**Background**

Our sorting halls pick mixed parts from a moving belt and set them into trays. The work is fast, repetitive and sometimes heavy. We need a four-axis parallel sorting robot that hangs over the belt, moves parts in three directions and turns them about the vertical. We run the machines ourselves and pay for repairs. We need 150 a year, at a middle price.

**Goals**

- Carry 15 kg, gripper included, over a working circle of 1,200 mm diameter, with the tool face 1,025 to 1,175 mm below the mounting faces.
- On the 25/305/25 mm test path in mid-zone, make 80 cycles a minute fully loaded and 125 empty.
- Repeat within 0.2 mm and keep the tool level within 0.5°.
- Turn a load of 0.05 kg m² half a turn, either way, in 0.4 s.
- If an arm overruns its travel with full load, stop it without damage.
- Let us renew wearing joints and flexing lines with the robot still hanging.

**Constraints**

- The gantry has three level faces, 120° apart on a 536 mm circle. Each has two clearance holes for M16, 70 mm apart. Seen from above, their line is turned 48.4° clockwise from the outward radius. Two faces have a 12 mm dowel midway between the holes.
- The fixed body must stay within a 1,200 mm circle, without the cabinet's cables. Mass is at most 120 kg.
- The tool face follows ISO 9409-1-40-4-M6. The gripper needs air through a 6 mm hose.
- Drives and safety circuit stand in our floor cabinet, supplied with 220 V and 4.15 kVA. Its power and signal cables end in PG21 and PG16 glands, and must unplug at the robot.
- The hall is dry. Everything that carries current needs IP40.

**Design reasoning**

## What 80 cycles with 15 kg asks

A cycle lasts 0.75 s. If the 305 mm crossing takes 0.3 s with cycloidal motion, it peaks at 2π × 0.305 / 0.3² = 21 m/s². The load, a 2.6 kg platform and half the rods come to 19.4 kg, so the push is about 410 N. Every moving kilogram counts, and the heavy drives belong on the fixed base.

The zone's edge sets the geometry. A rod must lean sideways by asin(600 / 913) = 41°.

## Three arms, and where the fourth motor goes

Three driven arms, each with a pair of parallel rods, keep the platform level without a motor for it. The shoulders lie 195 mm from the centre, the arms are 400 mm long and the rods 913 mm.

| Choice | Alternative, at the brief's limits | Why it loses |
|---|---|---|
| 400 mm arms, swinging 32° up to 80° down | 300 mm arms | They need 39° up to 89° down, and must turn a third faster for the same elbow speed |
| Turning drive on the platform, 1.6 kg | Telescopic shaft from the base | It must stretch from 773 to 1,101 mm and lean 38° through two universal joints |
| Open ball joints held by springs | Captive rod ends | They commonly lean about 15°, and we need 41° |
| Cast base, 46 kg | Base milled from a billet | Even a round block 714 mm across and 375 mm high, too small to include the cable duct, weighs about 405 kg |

The stops allow 35° up and 83° down. At a radius of 600 mm the tool face can then work from 1,003 to 1,211 mm below the pads.

## Torque at the shoulders

With level arms the rods lean 35°, and tan 35° is about 0.705. The hardest-worked arm gives 410 × 2/3 × 0.4 / 0.705 = 155 N m. Gravity adds 19.4 × 9.81 / 3 × 0.4 = 25 N m, and I estimate 30 N m for the inertia of arm and rotor. That makes about 210 N m peak and √(0.8 × 185² / 2 + 25²) = 120 N m rms, with the crossings taking 80% of the cycle. The short lifts overlap them and add to this.

Each shoulder gets a 1.3 kW servo with brake and a planetary reducer of ratio 40, with 1 arcminute of play.

- Rated torque: 4.14 × 40 × 0.94 = 156 N m, used as 155.
- Peak torque: 355 N m, set by a 16 A drive limit. The reducer takes 260 N m rated and 520 N m at peak.
- Speed: 5,000 / 40 × 6 = 750°/s; the drives allow 700, the safety circuit 400.

Ratio 25 would give only 97 N m rated, less than the 101 N m rms that load, platform and rods ask before the inertia of arm and rotor. The reducer's own output bearings carry the arm.

The drives lie across the radius, in line with the shoulder axes. Their covers stay within a 1,045 mm circle.

## Turning the tool

Half a turn in 0.4 s asks 0.05 × 2π × π / 0.4² = 6.2 N m and 900°/s. A 100 W servo with ratio 25 gives 7 N m rated, 21 peak and 1,200°/s. The reducer's seven output screws have no room inside the tool face's 25 mm recess, so a hub takes them and the tool flange screws to the hub.

## Arms that resist twist

Unequal rod forces twist an arm by an estimated 53 N m. An open section would be soft, so each arm is a closed box: three milled cells under a bonded and screwed 3 mm cover. At the narrow end the shear flow is 53,000 / (2 × 578) = 46 N/mm. The 8.7 mm glue ledge then bears 46 / 8.7 = 5.3 MPa.

## Rods held on their balls by springs

Each rod is a 22 × 18 mm carbon tube with aluminium sockets and acetal liners on 24 mm balls. At each end of a pair, an extension spring ties the two rods together, 58 mm from the balls. It pulls 110 + 21 × (59 − 50.5) = 289 N. Bowing of the rods takes about 11 N of that, so at 41° of lean 278 × cos 41° = 210 N still presses each cup on.

The pull bends the rod with 278 × 0.058 = 16.1 N m. The carbon tube, at 230 GPa, bows 0.9 mm between the springs; aluminium would bow 3 mm and weigh 250 g instead of 145 g.

A rod carries an estimated 1,200 N at 3 g. At the ball stud's 10 mm neck that gives 1,200 × 12 / 98 = 147 MPa, which steel carries easily. The studs are hardened so that the balls keep their size and polish.

## Catching a runaway arm

Two lugs on each arm meet bought buffers at 35.3° up and 83.3° down. A buffer takes 330 J in an emergency, over 22 mm and at 22 kN. I estimate 265 J for a full load at 510°/s. The sum holds only if the cabinet has cut the torque; a drive that still pushes adds up to 355 × 22 / 90 = 87 J, which is too much. The safety circuit must therefore cut an arm's torque and drop its brake within 40 ms of its passing 400°/s, or 7 rad/s. An arm that stays just below that brings 163 + 87 = 250 J. One that passes it gains 53 rad/s² at full torque and turns by up to 7 × 0.04 + 53 × 0.04² / 2 = 0.32 rad before the cut, so at worst 163 + 355 × 0.32 = 277 J arrive. In mid-zone, 125 cycles with crossings of 0.192 s need 2 × 0.305 / 0.192 × 0.705 / 0.4 = 5.6 rad/s, or about 320°/s; fast moves near the edge may slow.

Four M8 screws hold a stop block by only 4 × 16 × 0.15 = 9.6 kN of friction, so two hardened 10 mm dowels, pressed into the leg, are sized for the whole 22 kN. The force passes beside them, and one takes up to 20 kN. That presses 20,000 / (10 × 15) = 133 MPa on the casting, which is heat-treated to T6 and yields at about 165 MPa.

## Pieces and how they are made

| Pieces | Material | Process and what it asks |
|---|---|---|
| Base, connector box | A356 | Sand cast with 1° draft; 3 mm stock on the main machined faces; base heat-treated to T6 |
| Upper arm, motor adapter, sockets | 6061-T6 | Milled; sockets turned first |
| Arm cover | 6061-T6 | Laser cut, countersunk |
| Platform, stop block | 7075-T6 | Milled |
| Elbow crosspiece, output hub, tool flange | 7075-T6 | Turned, drilled |
| Ball stud | Stainless 420 | Turned, hardened; ball, shoulder and pilot ground in one chucking |
| Pivot pin, spring pin | Stainless 303 | Turned; pivot pins ground |
| Shaft clamp | C45 | Turned, slit |
| Socket liner | Acetal | Turned |
| Lid, connector plate, cable bracket, spring links | S235 | Laser cut; bracket bent |
| Drive covers | ABS | Injection moulded, 0.7° draft |
| Leg baffle | EPDM | Die cut |
| Junction board | FR4 | Etched, soldered |

Moulds for 450 of each cover a year are a heavy fixed cost. They buy screw posts, flanges and vents in one piece.

Motors, reducers, tubes, springs, bushes, buffers, connectors and fasteners are bought.

## Lines that flex

Fixed cables run through the hollow base and legs. Under its centre, two M12 plugs and an air fitting start the moving lines. A bracket takes their pull. They follow one arm and one rod to the platform, with the bends that flex planned at 7.5 diameters. A heavy-duty connector in a cast hood unplugs both cabinet cables together.

## Building and mending it

1. Press the stops' dowels into the base, fit the stops and cable bracket, then reducers, adapters and motors.
2. Fit the finished arms, wiring plate, connector hood and lid.
3. Build the platform, seat the rods and add the springs with a spreader, at about 331 N.
4. Tie the moving lines, set the zero with pins and gauge, and close the drive covers.

Liners are drawn out with a hook once a rod is off. The moving lines unplug with the base shut.

## Check against the brief

| Target | Verdict |
|---|---|
| 15 kg over 1,200 mm, 1,025 to 1,175 mm down | Met by geometry: 1,003 to 1,211 mm; load to be tested |
| 80 and 125 cycles a minute | To be tested; farther from mid-zone the rate must drop |
| 0.2 mm repeatability | Missed toward the edge, elsewhere to be tested; 3 arcminutes of reducer play would be 0.35 mm at the elbow, so the reducers have 1 arcminute, 0.12 mm, at a higher price, and the load must keep it to one side; toward the edge, where one or two pairs of rods turn from pull to push, it can't, and the linkage enlarges the play to about 0.2 mm at the tool from one arm and 0.34 mm from two; how to hold it to one side there still has to be worked out, and the model has nothing for it |
| Level within 0.5° | To be tested; estimated 0.16° at the edge |
| Half turn in 0.4 s | Met on ratings: 6.2 of 7 N m, 900 of 1,200°/s |
| Overrun with full load | To be tested, with the cabinet's reaction time; if it cuts the torque within 40 ms of 400°/s, 277 of a buffer's 330 J arrive at worst; without that cut it is missed, since a full-torque runaway to 700°/s brings about 500 J |
| Renewal while hanging | Provided for; to be tested |
| Gantry, tool, air and cable interfaces | Met in nominal size; over the 464 mm between the two dowels the general tolerance allows ±0.8 mm, too much for two round bores, so one is a slot toward the other, with 2 mm to each side |
| 1,200 mm circle | Met: 1,045 mm |
| 120 kg | Met: 105 kg |
| 220 V, 4.15 kVA | To be tested; motor ratings add up to 4.0 kW, which leaves too little for losses at full output, so the draw of the two cycles must be worked out before release and the drives' joint power limited to the supply |
| IP40 | To be tested; the base is shut, but the drive covers are vented and rely on sealed motors and plugs |
| Middle price | Not costed |

The other weak spots are the arm's glue line, which needs a fatigue test, and the ball joints, which have no boots and depend on clean air.

Three things hold up the release: the speed cut, which must be shown to act in time, the play toward the edge, and the power draw, which must be worked out and limited to the supply.

design.py (build123d, millimetres) builds the pieces and their assembly, and ends with product, the parts list, where each made piece names the folder of its shop programs. Its other words: bodies: what moves as one, the first standing still; joins: how the copies of a body hold; joints: a tree, each at 0 in the pose drawn; loops: pins that close a linkage; couples: gears, screws, belts and cables; springs: their two ends; cables: drawn only; order: each copy with the way it comes from, and how far; show: about six seconds of the product at work; stands: false if it is held, hung or bolted down; mounted: what a wall, door or bench holds; yearly: how many are made in a year; spec: the ratings, loads, sizes and flows of such a product; drives: what moves each axis; tools: tool points with their payload; unit: two parts of one bought reducer or screw; tolerances: datums, sizes and fits that matter, by piece. Part 1 of 4:

FILE: design.py
"""Four-axis delta sorting robot: 1,200 mm working diameter, 15 kg payload, hung from three pads."""

import functools
import math

from build123d import *


# ---- Linkage. Chain 1 points to -y and has its pod at +x; heights count from the plane of the shoulder axes.
CHAINS = (0, 120, 240)
SHOULDER_R = 195
ARM_L = 400
ROD_L = 913
BALL_SPAN = 116
PLATFORM_R = 69
ARM_UP, ARM_DOWN, WRIST_TURN = 35, 83, 360
ELBOW_R = SHOULDER_R + ARM_L
DROP = math.sqrt(ROD_L**2 - (ELBOW_R - PLATFORM_R) ** 2)

# ---- Threads: pitch and clearance hole
PITCH = {3: 0.5, 4: 0.7, 5: 0.8, 6: 1, 8: 1.25, 10: 1.5, 16: 2}
CLEAR = {3: 3.4, 4: 4.5, 5: 5.5, 6: 6.6, 8: 9, 10: 11}
LEAD_IN = 0.5
PILOT_PLAY = 0.04  # in the bores that take a bought unit's pilot
DOWEL_PLAY, DOWEL_SLOT = 0.03, 0.6  # across and along the radial slot that takes a dowel's free end

# ---- Base casting
CAST_DRAFT = 1
CAST_SLOPE = math.tan(math.radians(CAST_DRAFT))
CAST_STOCK = 3  # on machined faces
BASE_WALL = 20
BASE_PARTING = 248
BODY_R, BODY_ARM_SIDE, BODY_PAD_SIDE, PAD_SIDE_ANGLE = 337, 5, 170, 14
BODY_CORNER, BODY_NOTCH, BODY_EDGE = 12, 40, 8
RIM_OUT, RIM_LOW, RIM_TOP, RIM_EDGE = 20, 234, 270, 12
DISH_EDGE_Z, DISH_R, DISH_Z, CONE_R, CONE_Z, CONE_EDGE = 211, 140, 149, 70, 79, 15
PAD_L, PAD_W, PAD_TOP, PAD_CORNER = 112, 45, 280, 10
PAD_OUT, PAD_ALONG = 200.5, -178  # its middle, across and along the lobe's side
PAD_BOLT, PAD_BOLT_SPAN = 16, 70
PAD_DOWEL, PAD_DOWEL_DEPTH = 12, 16  # in two pads: they locate the base on its fixture and on the gantry
PAD_SLOT, PAD_SLOT_PLAY = 16, 0.05  # the second is a slot toward the first: its length, and its play across
LEG_R, LEG_IN, LEG_FACE, LEG_EDGE, LEG_BLEND = 95, 29, 98, 5, 6
FACE_TOP, BROW_OUT, BROW_Z = 94, 138, 118
LEG_ROOM_R, LEG_ROOM_IN, LEG_ROOM_OUT = 80, 49, 85
RIB_T, RIB_TOP = 14, 205
DUCT_ANGLE, DUCT_SIDE, DUCT_Z = -30, -123, 197.5
DUCT_W, DUCT_H, DUCT_CORNER, DUCT_ROOT, DUCT_END, DUCT_BLEND = 164, 125, 12, 172, 342, 6
DUCT_ROOM_CORNER, DUCT_ROOM_ROOT = 10, 166
GATE_FLAT = 355.5  # where the gate is dressed off the rim
LABEL_L, LABEL_H, LABEL_BACK, LABEL_DOWN, LABEL_SINK = 76, 68, 43, 7.5, 2.2
LABEL_HOLES, LABEL_SCREW, LABEL_DEPTH, LABEL_CORNER = (66, 57), 4, 8, 5.5
SPOT_ANGLE, SPOT_Z, SPOT_D, SPOT_DEPTH = -69, 231, 4, 5  # a blind hole under the rim, beside the rating plate
LID_T, LID_SINK, LID_GROW, LID_GAP, LID_EDGE = 3.04, 6, 4, 1, 1
LID_SCREW, LID_HOLE = 5, 6
LID_SCREWS = ((11, -300), (135, -302), (219, -200), (164, 20))  # in each lobe
SEAT_X, SEAT_D = 46, 148  # the reducer's flange seat
BAFFLE_X, BAFFLE_T, BAFFLE_D, BAFFLE_GRIP = 91, 4, 154, 0.5  # a rubber ring in a groove shuts each leg against its vented pod
PORT_D, PORT_PITCH, PORT_PCD = 16, 1.5, 40  # the sockets of the wrist's lines, under the cone
AIR_D, AIR_PITCH, AIR_BACK, AIR_DOWN = 9.73, 0.907, 25, 18  # 1/8 pipe thread
RIB_Y = LEG_R - SHOULDER_R - RIB_T / 4
EARTH_SEAT, EARTH_SEAT_D, EARTH_SCREW = (150, RIB_Y, RIB_TOP - 1), 19.05, 5  # a bare spot on the first rib

# ---- Cables and their anchors
POWER_CABLE, LINES = 9, (7, 6, 6)  # of an arm's motor; the wrist's screened power cable, an encoder cable and the tool hose
LEG_WAY = (64.5, 63.5, -14)  # down a leg and out through its baffle: along the shoulder axis, to each side of it, and high
CLIP_D, WRIST_CLIP_D, CLIP_W, CLIP_T, CLIP_LINER, CLIP_REACH, CLIP_SCREW, CLIP_TAP = 15, 14, 12, 0.8, 1.5, 7, 5, 10
CLIP_WALL, CLIP_LEGS = CLIP_T + CLIP_LINER, 2 * CLIP_T + 0.2
CLIP_SEATS = ((0, 36, 0), (0, 112, 0), (1, 69, 180), (2, 69, 180), (0, 76, 0))  # rib, place along it, turn: four for the arms' cables, one for the wrist's lines
BRACKET_T, BRACKET_X, BRACKET_W, BRACKET_FOOT, BRACKET_BEND, BRACKET_CORNER = 3.04, -63, 56, 28, 3.5, 4  # under the cone, beside the second arm
BRACKET_HOLES, BRACKET_SCREW, BRACKET_TAP = ((-16, 19), (16, 19)), 6, 12
TONGUE_DOWN, TONGUE_W, TONGUE_ROOT, TONGUE_END, TONGUE_TIES, TONGUE_NOTCH = 87, 26, (50, 75), 126, (92, 114), (8.5, 2)  # it points at the shoulder axis

# ---- Stops and zero: two lugs on each hub meet two buffers on a block behind it. Angles count upward from the level arm
STOP_ANGLE, STOP_SPREAD, STOP_FREE = 214, 36, 0.3  # the block, the buffers' faces to each side of it, the overrun before they act
STOP_LEVERS, HEEL_REACH = (100, 90), 14  # of the upper and the lower buffer, and of each lug past it
STOP_SEAT_X, STOP_FOOT_T, STOP_FAN, STOP_NEAR, STOP_WING, STOP_FAR, STOP_HIGH, STOP_CORNER, STOP_GAP = 33, 10, 45, 57, 100, 128, 62, 6, 1
STOP_SCREW, STOP_SUNK, STOP_TAP, STOP_SCREWS = 8, 2, 16, ((69.5, 23), (86, 36))  # radius and angle, to each side
STOP_DOWEL, STOP_DOWEL_L, STOP_DOWEL_DEPTH, STOP_DOWEL_PLAY, STOP_DOWEL_AT = 10, 22, 15, 0.15, (85, 25.5)  # they take a buffer's 22 kN into the leg, whose casting is heat-treated to T6
BUFFER_D, BUFFER_END_D, BUFFER_L, BUFFER_FLOOR, BUFFER_HIGH, BUFFER_SCREW, BUFFER_TAP = 54, 40, 47, 8, 42, 10, 15  # 330 J in 22 mm
HEEL_TIP, HEEL_ROOT, HEEL_BACK, HEEL_GUSSET = 10, 10, 20, 130
UP_FLANK, DOWN_FLANK = STOP_ANGLE - STOP_SPREAD - ARM_UP - STOP_FREE, STOP_ANGLE + STOP_SPREAD + ARM_DOWN + STOP_FREE
ZERO_PIN, ZERO_R, ZERO_ANGLE = 8, 66, 135  # a gauge pin through the upper lug into the leg sets the level arm

# ---- Connector plate and box: the box is the hood of a heavy-duty connector, which its four screws lock to the plate
PLATE_T, PLATE_SCREW, PLATE_HOLES = 6.35, 5, (142, 105)
INSERT_Y, INSERT_HOLES, INSERT_SCREW, INSERT_TAP, INSERT_GAP = -9, (104, 27), 3, 8, 21  # inserts of size 24 B, and the distance between their seats
INSERT_EARS, INSERT_BODY, INSERT_EAR_T, INSERT_REAR, INSERT_ROOM = (111, 34), (94, 34), 3, 18, 0.5
LEDGE_L, LEDGE_W, LEDGE_REACH, NEST_ROOM, NEST_CORNER = 21, 12, 6.5, 1.5, 5  # the ribs in the hood that carry the socket insert, and the nest milled in them
GROMMET_AT, GROMMET_D, GROMMET_T, GROMMET_LIP = (54, 18), 10, 1.5, 1  # for the cell's lead
BOX_W, BOX_H, BOX_L, BOX_FOOT, BOX_NOTCH, BOX_EDGE = 139, 95, 89, 16, 15, 2.5
BOX_WALL, BOX_FRONT = 5, 8
BOX_SCREW, BOX_HOLES, BOX_SEAT, BOX_SEAT_D = 5, (125, 81), 14, 10
POWER_AT, POWER_D, POWER_PITCH = (-15, -12), 28.3, 1.588  # PG21, for the gland of the cabinet's power cable
SIGNAL_AT, SIGNAL_D, SIGNAL_PITCH = (23, 15), 22.5, 1.411  # PG16, for that of its encoder cable
BOARD_W, BOARD_H, BOARD_T, BOARD_Y, BOARD_HOLES, STANDOFF_L = 100, 30, 1.6, 25, (92, 22), 8
BOARD_SCREW = 3
HOLDER_L, HOLDER_W, HOLDER_H, HOLDER_Y, HOLDER_SPAN = 58, 17, 14, 21, 30  # for one AA cell
EARTH_AT = (-54, -31)  # on the plate's back
EARTH_BAR_AT, EARTH_BAR, EARTH_BAR_SPAN, EARTH_BAR_SCREW, EARTH_WAYS, EARTH_PITCH = (10, -32.5), (74, 7, 9), 64, 4, 7, 7.5

# ---- Pods. Rows: height, half width, nose, fullness of the plan
SEAM_Z, POD_WALL, POD_STRAIGHT, MOULD_DRAFT = -12, 3, 200, 0.7
MOULD_SLOPE = math.tan(math.radians(MOULD_DRAFT))
UPPER_ROWS = ((-12, 84, 479, 2.3), (2, 83.6, 476, 2.3), (16, 83.1, 469, 2.3), (30, 82.3, 457, 2.4), (45, 80.5, 437, 2.5), (57, 77, 415, 2.5), (67, 71, 391, 2.6), (74, 63, 369, 2.6), (78, 54, 350, 2.6), (80, 42, 330, 2.6))
LOWER_ROWS = ((-12, 83.5, 475, 2.3), (-40, 82, 468, 2.1), (-68, 78, 455, 2), (-95, 72, 430, 2), (-120, 65, 398, 2), (-145, 56, 361, 2), (-170, 44, 318, 2), (-184, 34, 291, 2), (-190, 26, 278, 2), (-193, 17, 266, 2))
NECK = ((90, 88), (103, 90), (120, 97), (140, 116), (155, 143), (165, 172), (172, 205))  # along and from the shoulder axis
NECK_EDGE = 7
FLANGE_ROOT = 1.5  # the radius between a flange and the wall
POST_ROOT = 2  # and that between a screw post and the wall
FLANGE_T, FLANGE_TOP, FLANGE_CORNER, POD_SCREW = 4.4, 93, 5, 4
GATE_W, GATE_RELIEF = 7, 0.8  # the gate on a flange's end, and the room for its vestige in the other shell
FLANGE_SCREWS = ((86, 85), (88, -20))  # across and high: upper shell, lower shell
SEAM_SCREWS = ((161, 77, 90), (161, -77, -90), (350, 66, 80), (350, -66, -80), (468, 0, 0))  # x, y, the way the channel opens
CHANNEL_R, CHANNEL_FLARE, CHANNEL_DRAFT, SEAM_SCREW, SEAM_SEAT = 6, 22, 1, 5, 4
INSERT_D, INSERT_L, BOSS_WALL = 6, 8, 2.5
VENT = ((199, -34), (186, -44), (185, -51), (218.5, -132), (221.5, -131), (195, -51), (200, -39))
VENT_COUNT, VENT_PITCH = 3, 44

# ---- Arm drive, along the shoulder axis
ARM_RATIO = 40
OUTPUT_X, OUTPUT_D, OUTPUT_PCD, OUTPUT_SCREW, OUTPUT_DOWEL = 17, 80, 63, 6, 6
OUTPUT_ANGLES, DOWEL_ANGLE, DOWEL_SUNK = (135, 180, 225, 270, 315, 0, 45), 90, 8
DOWEL_HEAD_L, DOWEL_LAND, DOWEL_FLANK, DOWEL_TIGHT, DOWEL_FREE = 7, 1.8, 30, 0.02, 0.01  # a diamond pin: its shank is p6 in the arm, its head g6 in the output
DOWEL_BORE = 5.99  # in the arm, which grips the shank by 0.01 to 0.03
REDUCER_NOSE, REDUCER_PILOT, REDUCER_FLANGE_D, REDUCER_FLANGE_T = 23, 110, 145, 8  # planetary flange reducer, 110 class
REDUCER_PCD, REDUCER_SCREW, REDUCER_SCREWS, REDUCER_BACK = 135, 5, 8, 112
SLEEVE_D, SLEEVE_END = 25, 140
ADAPTER_L, ADAPTER_BORE, ADAPTER_PCD, ADAPTER_SCREW, ADAPTER_SEAT, ADAPTER_CORNER, ADAPTER_RECESS = 35, 60, 80, 6, 15, 6, 4
CLAMP_D, CLAMP_W, CLAMP_X, CLAMP_SLIT, CLAMP_SCREW, CLAMP_OFFSET, CLAMP_SEAT = 48, 15, 125, 1.6, 6, 17.5, 8
ACCESS_D, ACCESS_PITCH, ACCESS_TAP, ACCESS_PLUG_L = 12, 1.5, 13, 10  # DIN 906
MOTOR_X = REDUCER_BACK + ADAPTER_L
MOTOR_SIZE, MOTOR_L, MOTOR_CAP_L, MOTOR_FLANGE_T = 100, 170, 32, 12  # 100 mm servo flange
MOTOR_PILOT, MOTOR_PCD, MOTOR_SCREW, MOTOR_SHAFT, MOTOR_SHAFT_L = 95, 115, 8, 19, 45
MOTOR_SOCKETS = ((-22, 130), (22, 154))  # across and along the underside: power with brake, encoder
SOCKET_THREADS, PLUG_AXIS, PLUG_REACH = (23, 17), 30, 38

# ---- Upper arm and elbow
ARM_W, HUB_R, TIP_R, ARM_CREST, ARM_BELLY_R = 40, 48, 14.5, 130, 620
ARM_FLANGE, ARM_PANEL, ARM_RIB_AT, ARM_RIB_T, POCKET_FROM, POCKET_TO, POCKET_CORNER = 4, 10, 235, 8, 60, 368, 5  # the sunk panels of the leg side
ARM_WEB, CELL_RIBS, CELL_RIB_T, CELL_TO = 3, (145, 255), 10, 335  # the arm is a closed box: three cells, milled from the outer side
CELL_WALLS = (7, 9.5, 10.5)  # the walls are the cover's glue ledge, and grow as the box narrows toward the elbow
COVER_T, COVER_RIM, COVER_GAP, COVER_FROM, COVER_TO, COVER_SCREW, COVER_TAP = 3.04, 1.5, 0.3, 45, 384, 4, 8  # and a cover bonded over them
HUB_RECESS, HUB_FLOOR, HUB_POCKET_D = 3, 15, 80
CROSS_D, CROSS_L, CROSS_END_D, CROSS_HEAD_D = 22, 64, 21, 24
STUD_REACH = (BALL_SPAN - CROSS_L) / 2
BALL_D, STUD_NECK, STUD_D, STUD_BODY, STUD_CONE, STUD_FLATS = 24, 10, 16, 8, 6, 14
STUD_THREAD, STUD_SHANK_L, STUD_TAP_L, BALL_FLAT = 10, 22, 25, 6
STUD_PILOT, STUD_PILOT_L, STUD_BORE_L, STUD_PLAY = 10.5, 5, 6, 0.01  # a ground pilot, not the thread, centres each stud

# ---- Rods and spring units
TUBE_D, TUBE_BORE = 22, 18
CUP_R, CUP_LIP, SHANK_D, SHANK_L, RELIEF_FROM, RELIEF_TO, RELIEF_R = 20, 2, 27, 85, 23, 45, 8  # the lip reaches past the ball's middle
SPIGOT_L, SPIGOT_BORE, SPIGOT_DEPTH, GLUE_GAP = 45, 12, 61, 0.1
LINER_D, LINER_DEPTH, LINER_THROAT, LINER_FIT, BALL_PLAY = 28, 8, 20.5, 0.1, 0.16  # pressed in, which closes the ball's play to 0.04 to 0.12
POLE_D, POLE_DEPTH = 23, 12.6  # the room behind the liner, for the ball's pole and for the hook that draws a worn liner
TUBE_GAP = 0.3  # at each end of a tube, filled with epoxy: the bonding jig, not the saw, sets the rod's length
PIVOT_AT, PIVOT_FLATS, PIVOT_FLAT_L, PIVOT_BORE = 58, 24, 22, 10
LINK_L, LINK_W, LINK_T, LINK_SCREW = 32, 14, 3.04, 4
PIN_D, PIN_L, PIN_TAP = 8, 26.4, 8.5
SPRING_PIN_D, GROOVE_D, GROOVE_W = 8, 7, 6
SPRING_WIRE, SPRING_D, SPRING_COILS = 4, 32, 7.5
SPRING_CONE, SPRING_EYE, SPRING_HOOK = 2, 13, 10.5  # coils that taper at each end; the bore of the last coil and of its loop; the loop's inside height
SPRING_FREE, SPRING_RATE, SPRING_TENSION = 50.5, 21, 110  # free length inside the loops, N/mm, N of initial tension
PIN_GAP = BALL_SPAN - 2 * LINK_L

# ---- Platform and fourth axis; heights count from the plane of the balls
BAR, DECK_T, DECK_WAIST = 16, 8, 44
DECK_TOP = DECK_T - BAR / 2
PORT_AT, PORT_TURN, UNION_D, UNION_PITCH = (19, -50), 40, 14, 1  # for the tool's air, in the second lobe
GAUGE_AT, GAUGE_PIN = (0, -52), 6  # takes the pin of the gauge that sets the fourth axis by the tool's dowel hole
WRIST_RATIO = 25
WRIST_PILOT, WRIST_FLANGE_D, WRIST_PCD, WRIST_SCREW, WRIST_SCREWS = 64, 86, 79, 4, 8  # planetary flange reducer, size 64
WRIST_OUTPUT_D, WRIST_OUTPUT_L, WRIST_OUTPUT_PCD, WRIST_OUTPUT_SCREW, WRIST_DOWEL = 40, 19.5, 31.5, 5, 5  # its output, ISO 9409-1-31.5-7-M5
WRIST_OUTPUT_Z = DECK_TOP - WRIST_OUTPUT_L
WRIST_MOTOR, WRIST_MOTOR_Z, WRIST_MOTOR_L, WRIST_MOTOR_PCD, WRIST_MOTOR_TURN = 40, 52, 68, 46, 30
TOOL_D, TOOL_Z, TOOL_PCD, TOOL_SCREW, TOOL_PILOT, TOOL_DOWEL = 50, -51, 40, 6, 25, 6  # ISO 9409-1-40-4-M6
TOOL_FLOOR, TOOL_RECESS, TOOL_REGISTER, TOOL_TAP, TOOL_DOWEL_DEPTH = 18, 12, 2, 12, 8
HUB_SPIGOT, HUB_PCD, HUB_SCREW, HUB_CBORE, HUB_CBORE_DEPTH = 45, 14.5, 5, 9.5, 5.5  # the hub between output and tool flange
HUB_L = WRIST_OUTPUT_Z - TOOL_Z - TOOL_FLOOR

ON_BASE = (Align.CENTER, Align.CENTER, Align.MIN)
HANGING = (Align.CENTER, Align.CENTER, Align.MAX)


def polar(r, angle):
    return r * math.cos(math.radians(angle)), r * math.sin(math.radians(angle))


def turned(point, angle):
    return tuple(Vector(point).rotate(Axis.Z, angle))[: len(point)]


def ring_of(pcd, count, start=0):
    return [polar(pcd / 2, start + 360 * k / count) for k in range(count)]


def corners(span):
    return [(x * span[0] / 2, y * span[1] / 2) for x, y in ((-1, -1), (1, -1), (1, 1), (-1, 1))]


def spun(*points):
    """A solid of revolution about Z through (radius, height) points."""
    with BuildPart() as part:
        with BuildSketch(Plane.XZ):
            Polygon(*points, align=None)
        revolve(axis=Axis.Z)
    return part.part


def blind_hole(d, depth, point=140):
    """A drilled hole from z = 0 down, with the drill's point."""
    return spun((0, 0), (0, -depth - d / 2 / math.tan(math.radians(point / 2))), (d / 2, -depth), (d / 2, 0))


def tap_drill_depth(d, depth):
    return depth + 3 * PITCH[d]


def tapped_hole(d, depth):
    """A blind thread from z = 0 down, over its tap drill."""
    core, floor = (d - PITCH[d]) / 2, tap_drill_depth(d, depth)
    return spun((0, 0), (0, -floor - core * math.tan(math.radians(20))), (core, -floor), (core, -depth), (d / 2, -depth), (d / 2, 0))


def lead_in(d):
    """The chamfer at the mouth of a bore that runs from z = 0 down."""
    return spun((0, 0), (0, -LEAD_IN), (d / 2, -LEAD_IN), (d / 2 + LEAD_IN, 0))


def sides(shape):
    """The faces that stand upright."""
    return [face for face in shape.faces() if abs(face.normal_at().Z) < 1e-6]


# ======== Base ========

DUCT_PLANE = Plane((*turned((DUCT_END, DUCT_SIDE), DUCT_ANGLE), DUCT_Z), x_dir=(*polar(1, DUCT_ANGLE + 90), 0), z_dir=(*polar(1, DUCT_ANGLE), 0))


def duct_side(way, down, back):
    """A place on one of the duct's drafted sides."""
    half = DUCT_W / 2 - (BASE_PARTING - DUCT_Z + down) * CAST_SLOPE
    return Plane(DUCT_PLANE.from_local_coords((way * half, -down, -back)), x_dir=DUCT_PLANE.z_dir, z_dir=way * DUCT_PLANE.x_dir - Vector(0, 0, CAST_SLOPE))


LABEL_PLANE = Plane(duct_side(-1, LABEL_DOWN, LABEL_BACK).origin, x_dir=DUCT_PLANE.z_dir, z_dir=-DUCT_PLANE.x_dir).offset(-LABEL_SINK)
AIR_PLANE = duct_side(1, AIR_DOWN, AIR_BACK)
SPOT_PLANE = Plane((*polar(BODY_R, SPOT_ANGLE), SPOT_Z), z_dir=(*polar(1, SPOT_ANGLE), 0))
DRIVE_PLANE = Plane((0, -SHOULDER_R, 0), x_dir=(0, 1, 0), z_dir=(1, 0, 0))
INNER_PLANE = Plane((STOP_SEAT_X, -SHOULDER_R, 0), x_dir=(0, -1, 0), z_dir=(-1, 0, 0))
STOP_PLANE = Plane(INNER_PLANE.location * Rot(0, 0, STOP_ANGLE))
STOP_HOLES, ZERO_AT = [polar(r, way * angle) for r, angle in STOP_SCREWS for way in (-1, 1)], polar(ZERO_R, ZERO_ANGLE)
STOP_PINS = [polar(STOP_DOWEL_AT[0], way * STOP_DOWEL_AT[1]) for way in (-1, 1)]
CABLE_CHAIN = 1  # the wrist's lines run down the second chain
BRACKET_SEAT = Rot(0, 0, CHAINS[CABLE_CHAIN]) * Plane((BRACKET_X, 0, CONE_Z), x_dir=(0, -1, 0), z_dir=(1, 0, 0)).location
BRACKET_TAPS = [BRACKET_SEAT * Plane((along, 0, across), z_dir=(0, 1, 0)).location for along, across in BRACKET_HOLES]
CLIP_PLACES = [Rot(0, 0, CHAINS[rib]) * Pos(along, RIB_Y, RIB_TOP) * Rot(0, 0, turn) for rib, along, turn in CLIP_SEATS]
CLIP_SIZES = (CLIP_D,) * 4 + (WRIST_CLIP_D,)
CLIP_TAPS = [place * Pos(d / 2 + CLIP_REACH, 0, 0) for place, d in zip(CLIP_PLACES, CLIP_SIZES)]
PORTS = [turned(at, CHAINS[1]) for at in ring_of(PORT_PCD, 3, -90)]  # power, encoder, air
PAD_DOWELS = [turned((PAD_OUT, PAD_ALONG), PAD_SIDE_ANGLE + chain) for chain in CHAINS[:2]]
PAD_SLOT_TURN = math.degrees(math.atan2(PAD_DOWELS[1][1] - PAD_DOWELS[0][1], PAD_DOWELS[1][0] - PAD_DOWELS[0][0]))
PAD_BOLTS = [turned((PAD_OUT, PAD_ALONG + way * PAD_BOLT_SPAN / 2), PAD_SIDE_ANGLE + chain) for chain in CHAINS for way in (-1, 1)]
LID_HOLES = [turned(at, chain) for chain in CHAINS for at in LID_SCREWS]
REDUCER_HOLES = ring_of(REDUCER_PCD, REDUCER_SCREWS, 180 / REDUCER_SCREWS)
FLANGE_HOLES = [(way * across, high) for across, high in FLANGE_SCREWS for way in (-1, 1)]
LID_TAP, PLATE_TAP, POD_TAP, EARTH_TAP = 10, 12, 9, 10  # thread depths


def lobes(grow):
    """The three-lobed plan of the base's wall, grown all round."""
    r, arm_side, pad_side = BODY_R + grow, BODY_ARM_SIDE - grow, BODY_PAD_SIDE + grow
    heel = (arm_side, -math.sqrt(r**2 - arm_side**2))
    toe = turned((pad_side, -math.sqrt(r**2 - pad_side**2)), PAD_SIDE_ANGLE)
    skew = math.radians(CHAINS[1] - PAD_SIDE_ANGLE)
    notch = turned((pad_side, (arm_side - pad_side * math.cos(skew)) / math.sin(skew)), PAD_SIDE_ANGLE)
    with BuildSketch(mode=Mode.PRIVATE) as plan:
        with BuildLine():
            for chain in CHAINS:
                RadiusArc(turned(heel, chain), turned(toe, chain), -r)
                Polyline(turned(toe, chain), turned(notch, chain), turned(heel, chain + CHAINS[1]))
        make_face()
        outer, inner = ([v for v in plan.vertices() if (Vector(v).length > r - 1) == far] for far in (True, False))
        fillet(outer, max(BODY_CORNER + grow, BODY_CORNER))
        fillet([v for v in plan.vertices() if Vector(v).length < Vector(inner[0]).length + 1], BODY_NOTCH - grow)
    return plan.sketch


def dish(inset):
    """All that lies over the dished underside, or over its inner face."""
    reach = BODY_R + RIM_OUT
    radius = ((BODY_R - DISH_R) ** 2 + (DISH_EDGE_Z - DISH_Z) ** 2) / (2 * (DISH_EDGE_Z - DISH_Z))
    knee = inset * math.tan(math.radians(22.5))
    edge = (reach, DISH_Z + radius - math.sqrt((radius - inset) ** 2 - (reach - DISH_R + knee) ** 2))
    with BuildPart(mode=Mode.PRIVATE) as bowl:
        with BuildSketch(Plane.XZ) as section:
            with BuildLine():
                Polyline(edge, (reach, 2 * RIM_TOP), (0, 2 * RIM_TOP), (0, CONE_Z + inset), (CONE_R - knee, CONE_Z + inset), (DISH_R - knee, DISH_Z + inset))
                TangentArc((DISH_R - knee, DISH_Z + inset), edge, tangent=(1, 0))
            make_face()
            fillet([v for v in section.vertices() if 0 < v.X < reach - 1], CONE_EDGE)
        revolve(axis=Axis.Z)
    return bowl.part


def drafted(plan, height):
    """A prism from the parting plane, up or down, that narrows away from it."""
    with BuildPart(mode=Mode.PRIVATE) as prism:
        extrude(Pos(0, 0, BASE_PARTING) * plan, amount=height - BASE_PARTING, dir=(0, 0, 1))
        draft(sides(prism), Plane((0, 0, BASE_PARTING), z_dir=(0, 0, height - BASE_PARTING)), CAST_DRAFT)
    return prism.part


def leg_outline(r, top):
    """A leg seen along its shoulder axis: a round foot, and sides that open upward by the draft."""
    foot, wide = polar(r, -CAST_DRAFT), r / math.cos(math.radians(CAST_DRAFT)) + top * CAST_SLOPE
    with BuildSketch(DRIVE_PLANE, mode=Mode.PRIVATE) as outline:
        with BuildLine():
            Polyline(foot, (wide, top), (-wide, top), (-foot[0], foot[1]))
            ThreePointArc((-foot[0], foot[1]), (0, -r), foot)
        make_face()
    return outline.sketch


def leg_body(r, section, blend):
    """A leg, or the room in it: its outline cut to a section along the shoulder axis."""
    with BuildPart(mode=Mode.PRIVATE) as leg:
        with BuildSketch(Plane.XZ.offset(SHOULDER_R)) as across:
            Polygon(*section, align=None)
            if blend:
                fillet([v for v in across.vertices() if 0 < v.Y < DISH_Z], blend)
        extrude(amount=2 * r, both=True)
        extrude(leg_outline(r, section[0][1]), amount=2 * BROW_OUT, mode=Mode.INTERSECT)
    return leg.part


def duct_body(inset, corner, end, root=DUCT_ROOT):
    """The cable duct, or the room in it, from inside the first leg to a given distance past its end face."""
    half, high, level = DUCT_W / 2 - inset, DUCT_H / 2 - inset, BASE_PARTING - DUCT_Z
    lean = [half - (level - y) * CAST_SLOPE for y in (-high, high)]
    with BuildPart(mode=Mode.PRIVATE) as duct:
        with BuildSketch(DUCT_PLANE.offset(end)) as section:
            Polygon((-lean[0], -high), (lean[0], -high), (lean[1], high), (-lean[1], high), align=None)
            fillet(section.vertices(), corner)
        extrude(amount=root - DUCT_END - end)
    return duct.part


def pad_plan(height=BASE_PARTING):
    """The first pad's outline, which narrows by the draft from the parting upward."""
    lean = (height - BASE_PARTING) * CAST_SLOPE
    with BuildSketch(mode=Mode.PRIVATE) as pad:
        with Locations(turned((PAD_OUT, PAD_ALONG), PAD_SIDE_ANGLE)):
            RectangleRounded(PAD_W - 2 * lean, PAD_L - 2 * lean, PAD_CORNER - lean, rotation=PAD_SIDE_ANGLE)
    return pad.sketch


@functools.cache
def base_casting():
    """The outside of the base as cast, with stock on the pads, the pod faces and the duct's end."""
    top, low, face = RIM_LOW, -LEG_R - 1, LEG_FACE + CAST_STOCK
    with BuildPart(mode=Mode.PRIVATE) as body:
        add(drafted(lobes(0), CONE_Z - 1))
        add(dish(0), mode=Mode.INTERSECT)
        wall = [f for f in body.faces() if abs(f.normal_at().Z + CAST_SLOPE) < 1e-3]
        fillet([e for f in wall for e in f.edges() if e.bounding_box().max.Z < RIM_LOW], BODY_EDGE)
    with BuildPart(mode=Mode.PRIVATE) as leg:
        section = [(LEG_IN - top * CAST_SLOPE, top), (LEG_IN - low * CAST_SLOPE, low), (face, low), (face + (FACE_TOP - low) * CAST_SLOPE, FACE_TOP + 2), (BROW_OUT, BROW_Z), (BROW_OUT + (top - BROW_Z) * CAST_SLOPE, top)]
        add(leg_body(LEG_R, section, 0))
        upright = [e for e in leg.edges() if e.bounding_box().min.Z < top - 1 and e.bounding_box().size.Z > 1]
        fillet([e for e in upright if e.center().X < 2 * LEG_IN or e.center().X > BROW_OUT], LEG_EDGE)
    with BuildPart(mode=Mode.PRIVATE) as rim:
        add(drafted(lobes(RIM_OUT), RIM_LOW))
        fillet(rim.edges().group_by(Axis.Z)[0], RIM_EDGE)
        add(drafted(lobes(RIM_OUT), RIM_TOP))
    with BuildPart(mode=Mode.PRIVATE) as casting:
        add(body.part)
        with PolarLocations(0, len(CHAINS)):
            add(leg.part)
        roots = new_edges(body.part, *(Rot(0, 0, chain) * leg.part for chain in CHAINS), combined=casting.part)
        fillet(roots, LEG_BLEND)
        add(rim.part)
        bare, duct = casting.part, duct_body(0, DUCT_CORNER, CAST_STOCK)
        add(duct)
        fillet(new_edges(bare, duct, combined=casting.part), DUCT_BLEND)
        pad_body = drafted(pad_plan(), PAD_TOP + CAST_STOCK)
        with PolarLocations(0, len(CHAINS)):
            add(pad_body)
    return casting.part


@functools.cache
def base_room():
    """The hollow of the base: the dish with a rib in each lobe, the three legs and the duct."""
    top, low, brow = RIB_TOP + RIB_T, -LEG_ROOM_R - 1, BROW_OUT - BASE_WALL
    section = [(LEG_ROOM_IN, top), (LEG_ROOM_IN, low), (LEG_ROOM_OUT, low), (LEG_ROOM_OUT, FACE_TOP + 10), (brow, BROW_Z + 10), (brow, top)]
    with BuildPart(mode=Mode.PRIVATE) as leg:
        add(leg_body(LEG_ROOM_R, section, 2 * LEG_BLEND))
        flat = [f for f in leg.faces() if abs(f.normal_at().Y) < 1e-6 and f.geom_type == GeomType.PLANE and abs(f.normal_at().X) > 0.99]
        fillet([e for f in flat for e in f.edges() if e.bounding_box().size.Z > 1], LEG_BLEND)
    with BuildPart(mode=Mode.PRIVATE) as room:
        extrude(Pos(0, 0, CONE_Z) * lobes(-BASE_WALL), amount=RIM_TOP - CONE_Z)
        add(dish(BASE_WALL), mode=Mode.INTERSECT)
        with PolarLocations(0, len(CHAINS)):
            with Locations((BODY_R / 2, RIB_Y, 0)):
                Box(BODY_R, RIB_T, RIB_TOP, align=ON_BASE, mode=Mode.SUBTRACT)
            add(leg.part)
        add(duct_body(BASE_WALL, DUCT_ROOM_CORNER, CAST_STOCK, DUCT_ROOM_ROOT))
    return room.part


def stop_seat():
    """The machined seat of a stop block: a fan, open to the reducer's bore and to the leg's edge."""
    with BuildSketch(STOP_PLANE, mode=Mode.PRIVATE) as seat:
        Polygon((0, 0), polar(STOP_FAR, -STOP_FAN - STOP_GAP), (STOP_FAR, 0), polar(STOP_FAR, STOP_FAN + STOP_GAP), align=None)
    return seat.sketch


def make_base():
    lid_recess, lid_hole, pod_hole = lobes(LID_GROW + LID_GAP), tapped_hole(LID_SCREW, LID_TAP), tapped_hole(POD_SCREW, POD_TAP)
    block_seat, block_hole, block_pin = stop_seat(), tapped_hole(STOP_SCREW, STOP_TAP), blind_hole(STOP_DOWEL, STOP_DOWEL_DEPTH)
    with BuildPart() as leg_cut:
        with BuildSketch(DRIVE_PLANE.offset(LEG_FACE)):
            with Locations((0, FACE_TOP)):
                Rectangle(2 * LEG_R + 10, 2 * LEG_R + 10, align=(Align.CENTER, Align.MAX))
        extrude(amount=4 * CAST_STOCK)
        with Locations(DRIVE_PLANE.offset(SEAT_X)):
            Cylinder(SEAT_D / 2, LEG_FACE - SEAT_X, align=ON_BASE)
            Cylinder((REDUCER_PILOT + PILOT_PLAY) / 2, SEAT_X - REDUCER_NOSE, align=HANGING)
            add(lead_in(REDUCER_PILOT + PILOT_PLAY))
            with Locations(*REDUCER_HOLES):
                Cylinder(REDUCER_SCREW / 2, SEAT_X - REDUCER_NOSE, align=HANGING)
        with Locations(DRIVE_PLANE.offset(BAFFLE_X)):
            Cylinder(BAFFLE_D / 2, BAFFLE_T, align=ON_BASE)
        with Locations(DRIVE_PLANE.offset(LEG_FACE)), Locations(*FLANGE_HOLES):
            add(pod_hole)
        extrude(block_seat, amount=STOP_FOOT_T)
        with Locations(STOP_PLANE), Locations(*STOP_HOLES):
            add(block_hole)
        with Locations(STOP_PLANE), Locations(*STOP_PINS):
            add(block_pin)
        with Locations(INNER_PLANE), Locations(ZERO_AT):
            Cylinder(ZERO_PIN / 2, 2 * BASE_WALL)
    with BuildPart() as base:
        add(base_casting())
        add(base_room(), mode=Mode.SUBTRACT)
        split(bisect_by=Plane.XY.offset(PAD_TOP), keep=Keep.BOTTOM)
        split(bisect_by=Plane.YZ.offset(-GATE_FLAT))
        extrude(Pos(0, 0, RIM_TOP - LID_SINK) * lid_recess, amount=PAD_TOP - RIM_TOP + LID_SINK, mode=Mode.SUBTRACT)
        chamfer(base.edges(Select.LAST).filter_by_position(Axis.Z, RIM_TOP - 0.1, RIM_TOP + 0.1), LID_EDGE)
        with Locations(Plane.XY.offset(RIM_TOP - LID_SINK)), Locations(*LID_HOLES):
            add(lid_hole, mode=Mode.SUBTRACT)
        with Locations(Plane.XY.offset(PAD_TOP)), Locations(*PAD_BOLTS):
            Cylinder(PAD_BOLT / 2, PAD_TOP - RIM_LOW, align=HANGING, mode=Mode.SUBTRACT)
        for chain in CHAINS:
            add(Rot(0, 0, chain) * leg_cut.part, mode=Mode.SUBTRACT)
        with Locations(Plane.XY.offset(PAD_TOP)), Locations(PAD_DOWELS[0]):
            add(blind_hole(PAD_DOWEL, PAD_DOWEL_DEPTH), mode=Mode.SUBTRACT)
        with BuildSketch(Plane.XY.offset(PAD_TOP)), Locations(PAD_DOWELS[1]):
            SlotOverall(PAD_SLOT, PAD_DOWEL + PAD_SLOT_PLAY, rotation=PAD_SLOT_TURN)
        extrude(amount=-PAD_DOWEL_DEPTH, mode=Mode.SUBTRACT)
        with Locations(EARTH_SEAT):
            Cylinder(EARTH_SEAT_D / 2, RIB_T, align=ON_BASE, mode=Mode.SUBTRACT)
            add(tapped_hole(EARTH_SCREW, EARTH_TAP), mode=Mode.SUBTRACT)
        with Locations(*CLIP_TAPS):
            add(tapped_hole(CLIP_SCREW, CLIP_TAP), mode=Mode.SUBTRACT)
        with Locations(*BRACKET_TAPS):
            add(tapped_hole(BRACKET_SCREW, BRACKET_TAP), mode=Mode.SUBTRACT)
        with Locations(SPOT_PLANE.offset(SPOT_D)):
            add(blind_hole(SPOT_D, SPOT_D + SPOT_DEPTH, 118), mode=Mode.SUBTRACT)
        with Locations(DUCT_PLANE):
            Box(DUCT_W + 4, 2 * (PAD_TOP - DUCT_Z), 4 * CAST_STOCK, align=ON_BASE, mode=Mode.SUBTRACT)
            with Locations(*corners(PLATE_HOLES)):
                add(tapped_hole(PLATE_SCREW, PLATE_TAP), mode=Mode.SUBTRACT)
        with BuildSketch(LABEL_PLANE):  # the seat of the rating plate
            RectangleRounded(LABEL_L, LABEL_H, LABEL_CORNER)
        extrude(amount=BASE_WALL, mode=Mode.SUBTRACT)
        with Locations(LABEL_PLANE), Locations(*corners(LABEL_HOLES)):
            add(tapped_hole(LABEL_SCREW, LABEL_DEPTH), mode=Mode.SUBTRACT)
        with Locations(AIR_PLANE):
            Cylinder(AIR_D / 2, 2 * BASE_WALL + 2, mode=Mode.SUBTRACT)
        for at, d in zip(PORTS, (PORT_D, PORT_D, AIR_D)):
            with Locations((*at, CONE_Z)):
                Cylinder(d / 2, BASE_WALL, align=ON_BASE, mode=Mode.SUBTRACT)
    return base.part


def make_top_lid():
    plan = lobes(LID_GROW)
    with BuildPart() as lid:
        extrude(plan, amount=LID_T)
        with Locations(*LID_HOLES):
            Hole(LID_HOLE / 2)
    return lid.part


BAFFLE_HOLES = [((way * LEG_WAY[1], LEG_WAY[2]), d) for way, d in ((-1, POWER_CABLE), (1, LINES[1]))]


def make_leg_baffle():
    """It hugs the reducer and the motor's two cables, which are pressed into their holes through a knife cut each"""
    with BuildPart() as baffle:
        with BuildSketch():
            Circle(BAFFLE_D / 2)
            Circle((REDUCER_BODY - BAFFLE_GRIP) / 2, mode=Mode.SUBTRACT)
            for at, d in BAFFLE_HOLES:
                with Locations(at):
                    Circle(d / 2, mode=Mode.SUBTRACT)
        extrude(amount=BAFFLE_T)
    return baffle.part


def bracket_web():
    """From the bend down to the tongue, which is notched for two ties: x toward the shoulder axis, y down from the cone."""
    half, start, (low, high), (heel, root) = BRACKET_W / 2, BRACKET_BEND + BRACKET_T, (TONGUE_DOWN + TONGUE_W / 2, TONGUE_DOWN - TONGUE_W / 2), TONGUE_ROOT
    with BuildSketch(mode=Mode.PRIVATE) as web:
        Polygon((-half, start), (half, start), (half, high - root + half), (root, high), (TONGUE_END, high), (TONGUE_END, low), (heel, low), (-half, low - heel - half), align=None)
        fillet([v for v in web.vertices() if v.Y > start + 1], BRACKET_CORNER)
        with Locations(*((x, y) for x in TONGUE_TIES for y in (low, high))):
            Rectangle(TONGUE_NOTCH[0], 2 * TONGUE_NOTCH[1], mode=Mode.SUBTRACT)
    return web.sketch


def make_cable_bracket():
    """It takes all pull and whip of the wrist's lines off their plugs. Its foot is bent up from the web, and seats on y = 0."""
    web, start = bracket_web(), BRACKET_BEND + BRACKET_T
    with BuildPart() as bracket:
        extrude(web, amount=BRACKET_T, dir=(0, 0, 1))
        with BuildSketch(Plane.YZ):
            with Locations((start, start)):
                Circle(start)
                Circle(BRACKET_BEND, mode=Mode.SUBTRACT)
                Rectangle(start, start, align=(Align.MAX, Align.MAX), mode=Mode.INTERSECT)
            with Locations((0, start)):
                Rectangle(BRACKET_T, BRACKET_FOOT - start, align=(Align.MIN, Align.MIN))
        extrude(amount=BRACKET_W / 2, both=True)
        fillet(bracket.edges().filter_by(Axis.Y).group_by(Axis.Z)[-1], BRACKET_CORNER)
        with Locations(Plane.XZ), Locations(*BRACKET_HOLES):
            Cylinder(CLEAR[BRACKET_SCREW] / 2, 2 * BRACKET_T, mode=Mode.SUBTRACT)
    return bracket.part


# ======== Connector box ========

BOARD_POSTS = [(x, y + BOARD_Y) for x, y in corners(BOARD_HOLES)]
HOLDER_HOLES = [(way * HOLDER_SPAN / 2, HOLDER_Y) for way in (-1, 1)]
INSERT_POSTS = [(x, y + INSERT_Y) for x, y in corners(INSERT_HOLES)]
EARTH_BAR_HOLES = [(EARTH_BAR_AT[0] + way * EARTH_BAR_SPAN / 2, EARTH_BAR_AT[1]) for way in (-1, 1)]
SUNK_HEAD = 2.24


def make_connector_plate():
    with BuildPart() as plate:
        with BuildSketch():
            RectangleRounded(DUCT_W, DUCT_H, DUCT_CORNER)
            with Locations((0, INSERT_Y)):
                RectangleRounded(*(side + 2 * INSERT_ROOM for side in INSERT_BODY), 2, mode=Mode.SUBTRACT)
            with Locations(GROMMET_AT):
                Circle(GROMMET_D / 2, mode=Mode.SUBTRACT)
        extrude(amount=PLATE_T)
        with Locations(Plane.XY.offset(PLATE_T)):
            with Locations(*corners(PLATE_HOLES)):
                CounterSinkHole(CLEAR[PLATE_SCREW] / 2, SUNK_HEAD * PLATE_SCREW / 2, counter_sink_angle=90)
            with Locations(*corners(BOX_HOLES)):
                Hole(BOX_SCREW / 2)
            with Locations(EARTH_AT):
                Hole(EARTH_SCREW / 2)
            with Locations(*EARTH_BAR_HOLES):
                Hole(EARTH_BAR_SCREW / 2)
            with Locations(*INSERT_POSTS):
                Hole(INSERT_SCREW / 2)
            with Locations(*BOARD_POSTS, *HOLDER_HOLES):
                Hole(BOARD_SCREW / 2)
    return plate.part


def box_plan(inset, notched):
    with BuildSketch(mode=Mode.PRIVATE) as plan:
        Rectangle(BOX_W - 2 * inset, BOX_H - 2 * inset)
        if notched:
            with Locations(*corners((BOX_W, BOX_H))):
                Rectangle(2 * (BOX_NOTCH + inset), 2 * (BOX_NOTCH + inset), mode=Mode.SUBTRACT)
            fillet([v for v in plan.vertices() if abs(v.X) < BOX_W / 2 - inset - 1 and abs(v.Y) < BOX_H / 2 - inset - 1], 5 + inset)
        fillet([v for v in plan.vertices() if abs(v.X) > BOX_W / 2 - inset - 0.1 or abs(v.Y) > BOX_H / 2 - inset - 0.1], 3.5)
    return plan.sketch


def box_prism(plan, height, edge=0):
    """From the stock on the rim upward, with draft."""
    with BuildPart(mode=Mode.PRIVATE) as prism:
        extrude(Pos(0, 0, -CAST_STOCK) * plan, amount=height + CAST_STOCK)
        draft(sides(prism), Plane.XY, CAST_DRAFT)
        if edge:
            fillet(prism.edges().group_by(Axis.Z)[-1], edge)
    return prism.part


def box_casting():
    return box_prism(box_plan(0, False), BOX_FOOT) + box_prism(box_plan(0, True), BOX_L, BOX_EDGE)


def box_ledge(at):
    """A rib that runs to the front, with stock on its end and its inner side; the lower ribs are wider, and lean on the corner notches."""
    (x, y), wide, start = at, LEDGE_W * (1 if at[1] > INSERT_Y else 1.6), INSERT_GAP - CAST_STOCK
    with BuildPart(mode=Mode.PRIVATE) as ledge:
        with BuildSketch(Plane.XY.offset(start)):
            with Locations((x + math.copysign(LEDGE_L / 2 - LEDGE_REACH, x), y + (LEDGE_W - wide) / 2)):
                RectangleRounded(LEDGE_L, wide, 2)
        extrude(amount=BOX_L - start)
        draft(sides(ledge), Plane((0, 0, start), z_dir=(0, 0, -1)), CAST_DRAFT)
    return ledge.part


def box_room():
    return box_prism(box_plan(BOX_WALL, True), BOX_L - BOX_FRONT, BOX_EDGE) - [box_ledge(at) for at in INSERT_POSTS]


NESTS = ((INSERT_EARS, INSERT_GAP), (INSERT_BODY, INSERT_GAP + INSERT_REAR + NEST_ROOM))  # what each step takes, and its depth

def insert_nest(size):
    """It is milled with the rim, so that the insert's room does not depend on the core."""
    with BuildSketch(mode=Mode.PRIVATE) as nest:
        with Locations((0, INSERT_Y)):
            RectangleRounded(*(side + 2 * NEST_ROOM for side in size), NEST_CORNER)
    return nest.sketch


def make_connector_box():
    with BuildPart() as box:
        add(box_casting())
        add(box_room(), mode=Mode.SUBTRACT)
        split(bisect_by=Plane.XY)
        for size, depth in NESTS:
            extrude(insert_nest(size), amount=depth, mode=Mode.SUBTRACT)
        with Locations(Plane.XY.offset(BOX_SEAT)), Locations(*corners(BOX_HOLES)):
            Cylinder(BOX_SEAT_D / 2, BOX_FOOT, align=ON_BASE, mode=Mode.SUBTRACT)
            Hole(CLEAR[BOX_SCREW] / 2)
        with Locations(*(Plane((*at, INSERT_GAP), z_dir=(0, 0, -1)) for at in INSERT_POSTS)):
            add(tapped_hole(INSERT_SCREW, INSERT_TAP), mode=Mode.SUBTRACT)
        for at, d in ((POWER_AT, POWER_D), (SIGNAL_AT, SIGNAL_D)):
            with Locations((*at, BOX_L)):
                Cylinder(d / 2, BOX_FRONT, align=HANGING, mode=Mode.SUBTRACT)
    return box.part


def make_junction_board():
    with BuildPart() as board:
        with BuildSketch():
            Rectangle(BOARD_W, BOARD_H)
            with Locations(*corners(BOARD_HOLES)):
                Circle(1.6, mode=Mode.SUBTRACT)
        extrude(amount=BOARD_T)
    return board.part


# ======== Pods: x along the shoulder axis, from the middle of the arm; y across; z from the axis ========


def blended(rows, per_step):
    """Rows in between the given ones, on a smooth curve through them."""
    ends = [[2 * a - b for a, b in zip(rows[0], rows[1])], *rows, [2 * a - b for a, b in zip(rows[-1], rows[-2])]]
    between = lambda a, b, c, d, t: b + t * (c - a + t * (2 * a - 5 * b + 4 * c - d + t * (3 * b - 3 * c + d - a))) / 2
    return [tuple(between(*column, k / per_step) for column in zip(*ends[i : i + 4])) for i in range(len(rows) - 1) for k in range(per_step)] + [rows[-1]]


def inner_rows(rows, wall):
    """The rows of the face that lies one wall inside."""
    fine, way = blended(rows, 60), math.copysign(1, rows[-1][0] - SEAM_Z)
    inner = []
    for z, _, _, full in rows:
        z -= way * wall * ((z - SEAM_Z) / (rows[-1][0] - SEAM_Z)) ** 4
        near = [(row, math.sqrt(wall**2 - (row[0] - z) ** 2)) for row in fine if abs(row[0] - z) < wall + 1e-9 and wall**2 >= (row[0] - z) ** 2]
        inner.append((z, min(row[1] - gap for row, gap in near), min(row[2] - gap for row, gap in near), full))
    return inner


def waterline(z, half, nose, full):
    """One level of a pod: straight sides that close in a rounded nose."""
    back, bend = LEG_FACE - 20, min(POD_STRAIGHT, nose - 2.2 * half)
    side = [(back + (bend - back) * k / 3, half) for k in range(3)]
    side += [(bend + (nose - bend) * t, half * (1 - t**full) ** (1 / full)) for t in (0, 0.2, 0.4, 0.58, 0.73, 0.85, 0.935, 0.984)]
    points = [(x, -y, z) for x, y in side] + [(nose, 0, z)] + [(x, y, z) for x, y in side[::-1]]
    skin = Edge.make_spline([Vector(p) for p in points], parameters=list(range(len(points))))
    return Wire([skin, Edge.make_line(points[-1], points[0])])


@functools.cache
def hull(rows, wall=0):
    """A half pod's outer body, or with a wall the room in it, which runs on past the seam."""
    way = math.copysign(1, rows[-1][0] - SEAM_Z)
    rows = list(inner_rows(rows, wall) if wall else rows)
    rows[0] = (SEAM_Z - way * wall / 3, *rows[0][1:])
    return Solid.make_loft([waterline(*row) for row in blended(rows, 2)])


def neck(inset):
    """All that lies inside the trumpet by which the lower shell narrows to the leg."""
    curve, far = Edge.make_spline([Vector(p) for p in NECK]), 2 * UPPER_ROWS[0][2]
    points = [curve @ (k / 8) + (curve % (k / 8)).rotate(Axis.Z, -90) * inset for k in range(9)]
    with BuildPart(mode=Mode.PRIVATE) as trumpet:
        with BuildSketch():
            with BuildLine():
                Spline(*points)
                Polyline(points[-1], (far, points[-1].Y), (far, 0), (points[0].X, 0), points[0])
            make_face()
        revolve(axis=Axis.X)
    return Rot(90, 0, 0) * trumpet.part


@functools.cache
def keel(wall):
    """The lower hull, cut to its neck and rounded there."""
    with BuildPart(mode=Mode.PRIVATE) as part:
        add(hull(LOWER_ROWS, wall))
        add(neck(wall), mode=Mode.INTERSECT)
        trumpet = part.faces().filter_by(GeomType.REVOLUTION)
        fillet([e for f in trumpet for e in f.edges() if e.bounding_box().max.X > LEG_FACE], NECK_EDGE - wall)
    return part.part


def post(r, flare, start, end, opening):
    """An upright round-backed prism that opens toward +x and widens from start to end."""
    def outline(z, radius):
        foot, reach = polar(radius, 90 + flare), 5 * CHANNEL_R
        tip = (reach, foot[1] + (reach - foot[0]) * math.tan(math.radians(flare)))
        with BuildSketch(Plane.XY.offset(z), mode=Mode.PRIVATE) as sketch:
            with BuildLine():
                Polyline(foot, tip, (tip[0], -tip[1]), (foot[0], -foot[1]))
                ThreePointArc((foot[0], -foot[1]), (-radius, 0), foot)
            make_face()
        return sketch.sketch

    with BuildPart(mode=Mode.PRIVATE) as prism:
        extrude(outline(start, r), amount=end - start, dir=(0, 0, 1))
        draft(sides(prism), Plane((0, 0, start), z_dir=(0, 0, start - end)), opening)
    return prism.part


def at_seam_screws(shape):
    return [Pos(x, y) * Rot(0, 0, way) * shape for x, y, way in SEAM_SCREWS]


def flange_back(z):
    return LEG_FACE + FLANGE_T - abs(z - SEAM_Z) * MOULD_SLOPE


def pod_flange(upper):
    """The flange by which a shell is screwed to the leg, before its opening is cut."""
    far = FLANGE_TOP if upper else -LEG_R
    with BuildPart(mode=Mode.PRIVATE) as flange:
        with BuildSketch(Plane.YZ.offset(LEG_FACE)) as outline:
            if upper:
                narrow = LEG_R - (far - SEAM_Z) * MOULD_SLOPE
                Polygon((-LEG_R, SEAM_Z), (LEG_R, SEAM_Z), (narrow, far), (-narrow, far), align=None)
                fillet(outline.vertices().group_by(Axis.Y)[-1], FLANGE_CORNER)
            else:
                Circle(LEG_R)
                with Locations((0, SEAM_Z)):
                    Rectangle(2 * LEG_R, 2 * LEG_R, align=(Align.CENTER, Align.MIN), mode=Mode.SUBTRACT)
        extrude(amount=FLANGE_T + 1)
        split(bisect_by=Plane((flange_back(SEAM_Z), 0, SEAM_Z), z_dir=(1, 0, MOULD_SLOPE if upper else -MOULD_SLOPE)), keep=Keep.BOTTOM)
    return flange.part


def gate_relief(upper):
    """The upper shell is gated at +y and relieved at -y, the lower one the other way round."""
    with BuildPart(mode=Mode.PRIVATE) as relief:
        with Locations((LEG_FACE, -LEG_R if upper else LEG_R, SEAM_Z)):
            Box(4 * FLANGE_T, 2 * (GATE_W + 2), 2 * GATE_RELIEF)
        add(pod_flange(upper), mode=Mode.INTERSECT)
    return relief.part


def flange_pins(upper):
    """The screw holes of a flange, as pins that run on toward -x."""
    across, high = FLANGE_SCREWS[not upper]
    return [Solid.make_cone(CLEAR[POD_SCREW] / 2 + 0.3, CLEAR[POD_SCREW] / 2, FLANGE_T + 10, Plane((LEG_FACE - 10, way * across, high), z_dir=(1, 0, 0))) for way in (-1, 1)]


def vent_blades(way):
    """The vent slits of one side, as blades that widen outward."""
    root, tip = LOWER_ROWS[0][1] + 5, LOWER_ROWS[0][1] / 2
    with BuildPart(mode=Mode.PRIVATE) as blade:
        with BuildSketch(Plane.XZ.offset(-way * tip)) as slit:
            Polygon(*VENT, align=None)
            fillet(slit.vertices(), 1)
        extrude(amount=root - tip, dir=(0, way, 0))
        draft([f for f in blade.faces() if abs(f.normal_at().Y) < 1e-6], Plane((0, way * tip, 0), z_dir=(0, -way, 0)), MOULD_DRAFT)
    return [Pos(k * VENT_PITCH, 0, 0) * blade.part for k in range(VENT_COUNT)]


def past_leg(shape):
    return shape.split(Plane.YZ.offset(LEG_FACE), keep=Keep.TOP)


def flange_root(body):
    """The edges in which the wall meets the back of its flange."""
    walls = [face for face in body.faces() if face.bounding_box().max.X > LEG_FACE + 2 * FLANGE_T and abs(face.center().Z - SEAM_Z) > 1]
    return [edge for face in walls for edge in face.edges() if edge.bounding_box().max.X < LEG_FACE + FLANGE_T + 1]


def post_roots(room):
    """The edges in which the screw posts meet the wall."""
    skin = room.faces().sort_by(SortBy.AREA)[-1]
    return [edge for wire in skin.inner_wires() for edge in wire.edges() if edge.bounding_box().size.Z > 1]


@functools.cache
def pod_outside(upper):
    """A shell as a solid body, with its flange and its screw channels."""
    with BuildPart(mode=Mode.PRIVATE) as body:
        add(past_leg(hull(UPPER_ROWS) if upper else keel(0)))
        add(pod_flange(upper))
        fillet(flange_root(body.part), FLANGE_ROOT)
        if not upper:
            add(at_seam_screws(post(CHANNEL_R, CHANNEL_FLARE, SEAM_Z - SEAM_SEAT, LOWER_ROWS[-1][0], CHANNEL_DRAFT)), mode=Mode.SUBTRACT)
    return body.part


@functools.cache
def pod_room(upper):
    """The room in a shell, less its bosses, with the holes of the seam screws."""
    with BuildPart(mode=Mode.PRIVATE) as room:
        if upper:
            add(hull(UPPER_ROWS, POD_WALL))
            top, seat = UPPER_ROWS[-1][0], SEAM_Z + INSERT_L + 1
            pin = spun((0, SEAM_Z), (INSERT_D / 2, SEAM_Z), (INSERT_D / 2, seat), (INSERT_D / 2 - 0.009 * (top - seat), top), (0, top))
            add(at_seam_screws(post(INSERT_D / 2 + BOSS_WALL, 0, SEAM_Z, top, MOULD_DRAFT) - pin), mode=Mode.SUBTRACT)
            fillet(post_roots(room.part), POST_ROOT)
        else:
            add(keel(POD_WALL))
            add(at_seam_screws(post(CHANNEL_R + POD_WALL, CHANNEL_FLARE, SEAM_Z, LOWER_ROWS[-1][0], CHANNEL_DRAFT)), mode=Mode.SUBTRACT)
            fillet(post_roots(room.part), POST_ROOT)
            add([Solid.make_cylinder(CLEAR[SEAM_SCREW] / 2 + 0.15, SEAM_SEAT + 1, Plane((x, y, SEAM_Z - SEAM_SEAT))) for x, y, _ in SEAM_SCREWS])
    return room.part


def make_upper_pod_shell():
    with BuildPart() as shell:
        add(pod_outside(True))
        add(pod_room(True), mode=Mode.SUBTRACT)
        add([*flange_pins(True), gate_relief(True)], mode=Mode.SUBTRACT)
    return shell.part


def make_lower_pod_shell():
    with BuildPart() as shell:
        add(pod_outside(False))
        add(pod_room(False), mode=Mode.SUBTRACT)
        add([*flange_pins(False), gate_relief(False), *vent_blades(-1), *vent_blades(1)], mode=Mode.SUBTRACT)
    return shell.part


# ======== Upper arm: x from the shoulder to the elbow, y up, z away from the leg ========


def dowel_slot(d, at):
    """It points at the pilot, so that the dowel sets only the angle."""
    return Pos(*at) * SlotOverall(d + DOWEL_SLOT, d + DOWEL_PLAY, rotation=math.degrees(math.atan2(at[1], at[0])), mode=Mode.PRIVATE)


ARM_HOLES = [polar(OUTPUT_PCD / 2, angle) for angle in OUTPUT_ANGLES]
ARM_DOWEL = polar(OUTPUT_PCD / 2, DOWEL_ANGLE)
ARM_SEAT = HUB_RECESS - ARM_W / 2
HUB_SEAT = ARM_SEAT + HUB_FLOOR
BACK_R = ((ARM_L - ARM_CREST) ** 2 + HUB_R**2 - TIP_R**2) / (2 * (HUB_R - TIP_R))
BELLY_X = (ARM_L**2 + (ARM_BELLY_R + HUB_R) ** 2 - (ARM_BELLY_R + TIP_R) ** 2) / (2 * ARM_L)
BACK_CENTRE, BELLY_CENTRE = Vector(ARM_CREST, HUB_R - BACK_R), Vector(BELLY_X, -math.sqrt((ARM_BELLY_R + HUB_R) ** 2 - BELLY_X**2))


def arm_outline(inset=0):
    """Hub and tip, joined by an arched back and a hollow belly."""
    tip, hub_r, tip_r = Vector(ARM_L, 0), HUB_R - inset, TIP_R - inset
    back = tip + (tip - BACK_CENTRE).normalized() * tip_r
    belly = (tip + (BELLY_CENTRE - tip).normalized() * tip_r, BELLY_CENTRE.normalized() * hub_r)
    with BuildSketch(mode=Mode.PRIVATE) as outline:
        with BuildLine():
            Line((0, hub_r), (ARM_CREST, hub_r))
            RadiusArc((ARM_CREST, hub_r), back, BACK_R - inset)
            ThreePointArc(back, (ARM_L + tip_r, 0), belly[0])
            RadiusArc(*belly, -(ARM_BELLY_R + inset))
            ThreePointArc(belly[1], (-hub_r, 0), (0, hub_r))
        make_face()
    return outline.sketch


def arm_height(x):
    """Belly and back of the arm at a distance from the shoulder."""
    return BELLY_CENTRE.Y + math.sqrt(ARM_BELLY_R**2 - (x - BELLY_X) ** 2), BACK_CENTRE.Y + math.sqrt(BACK_R**2 - max(x - ARM_CREST, 0) ** 2)
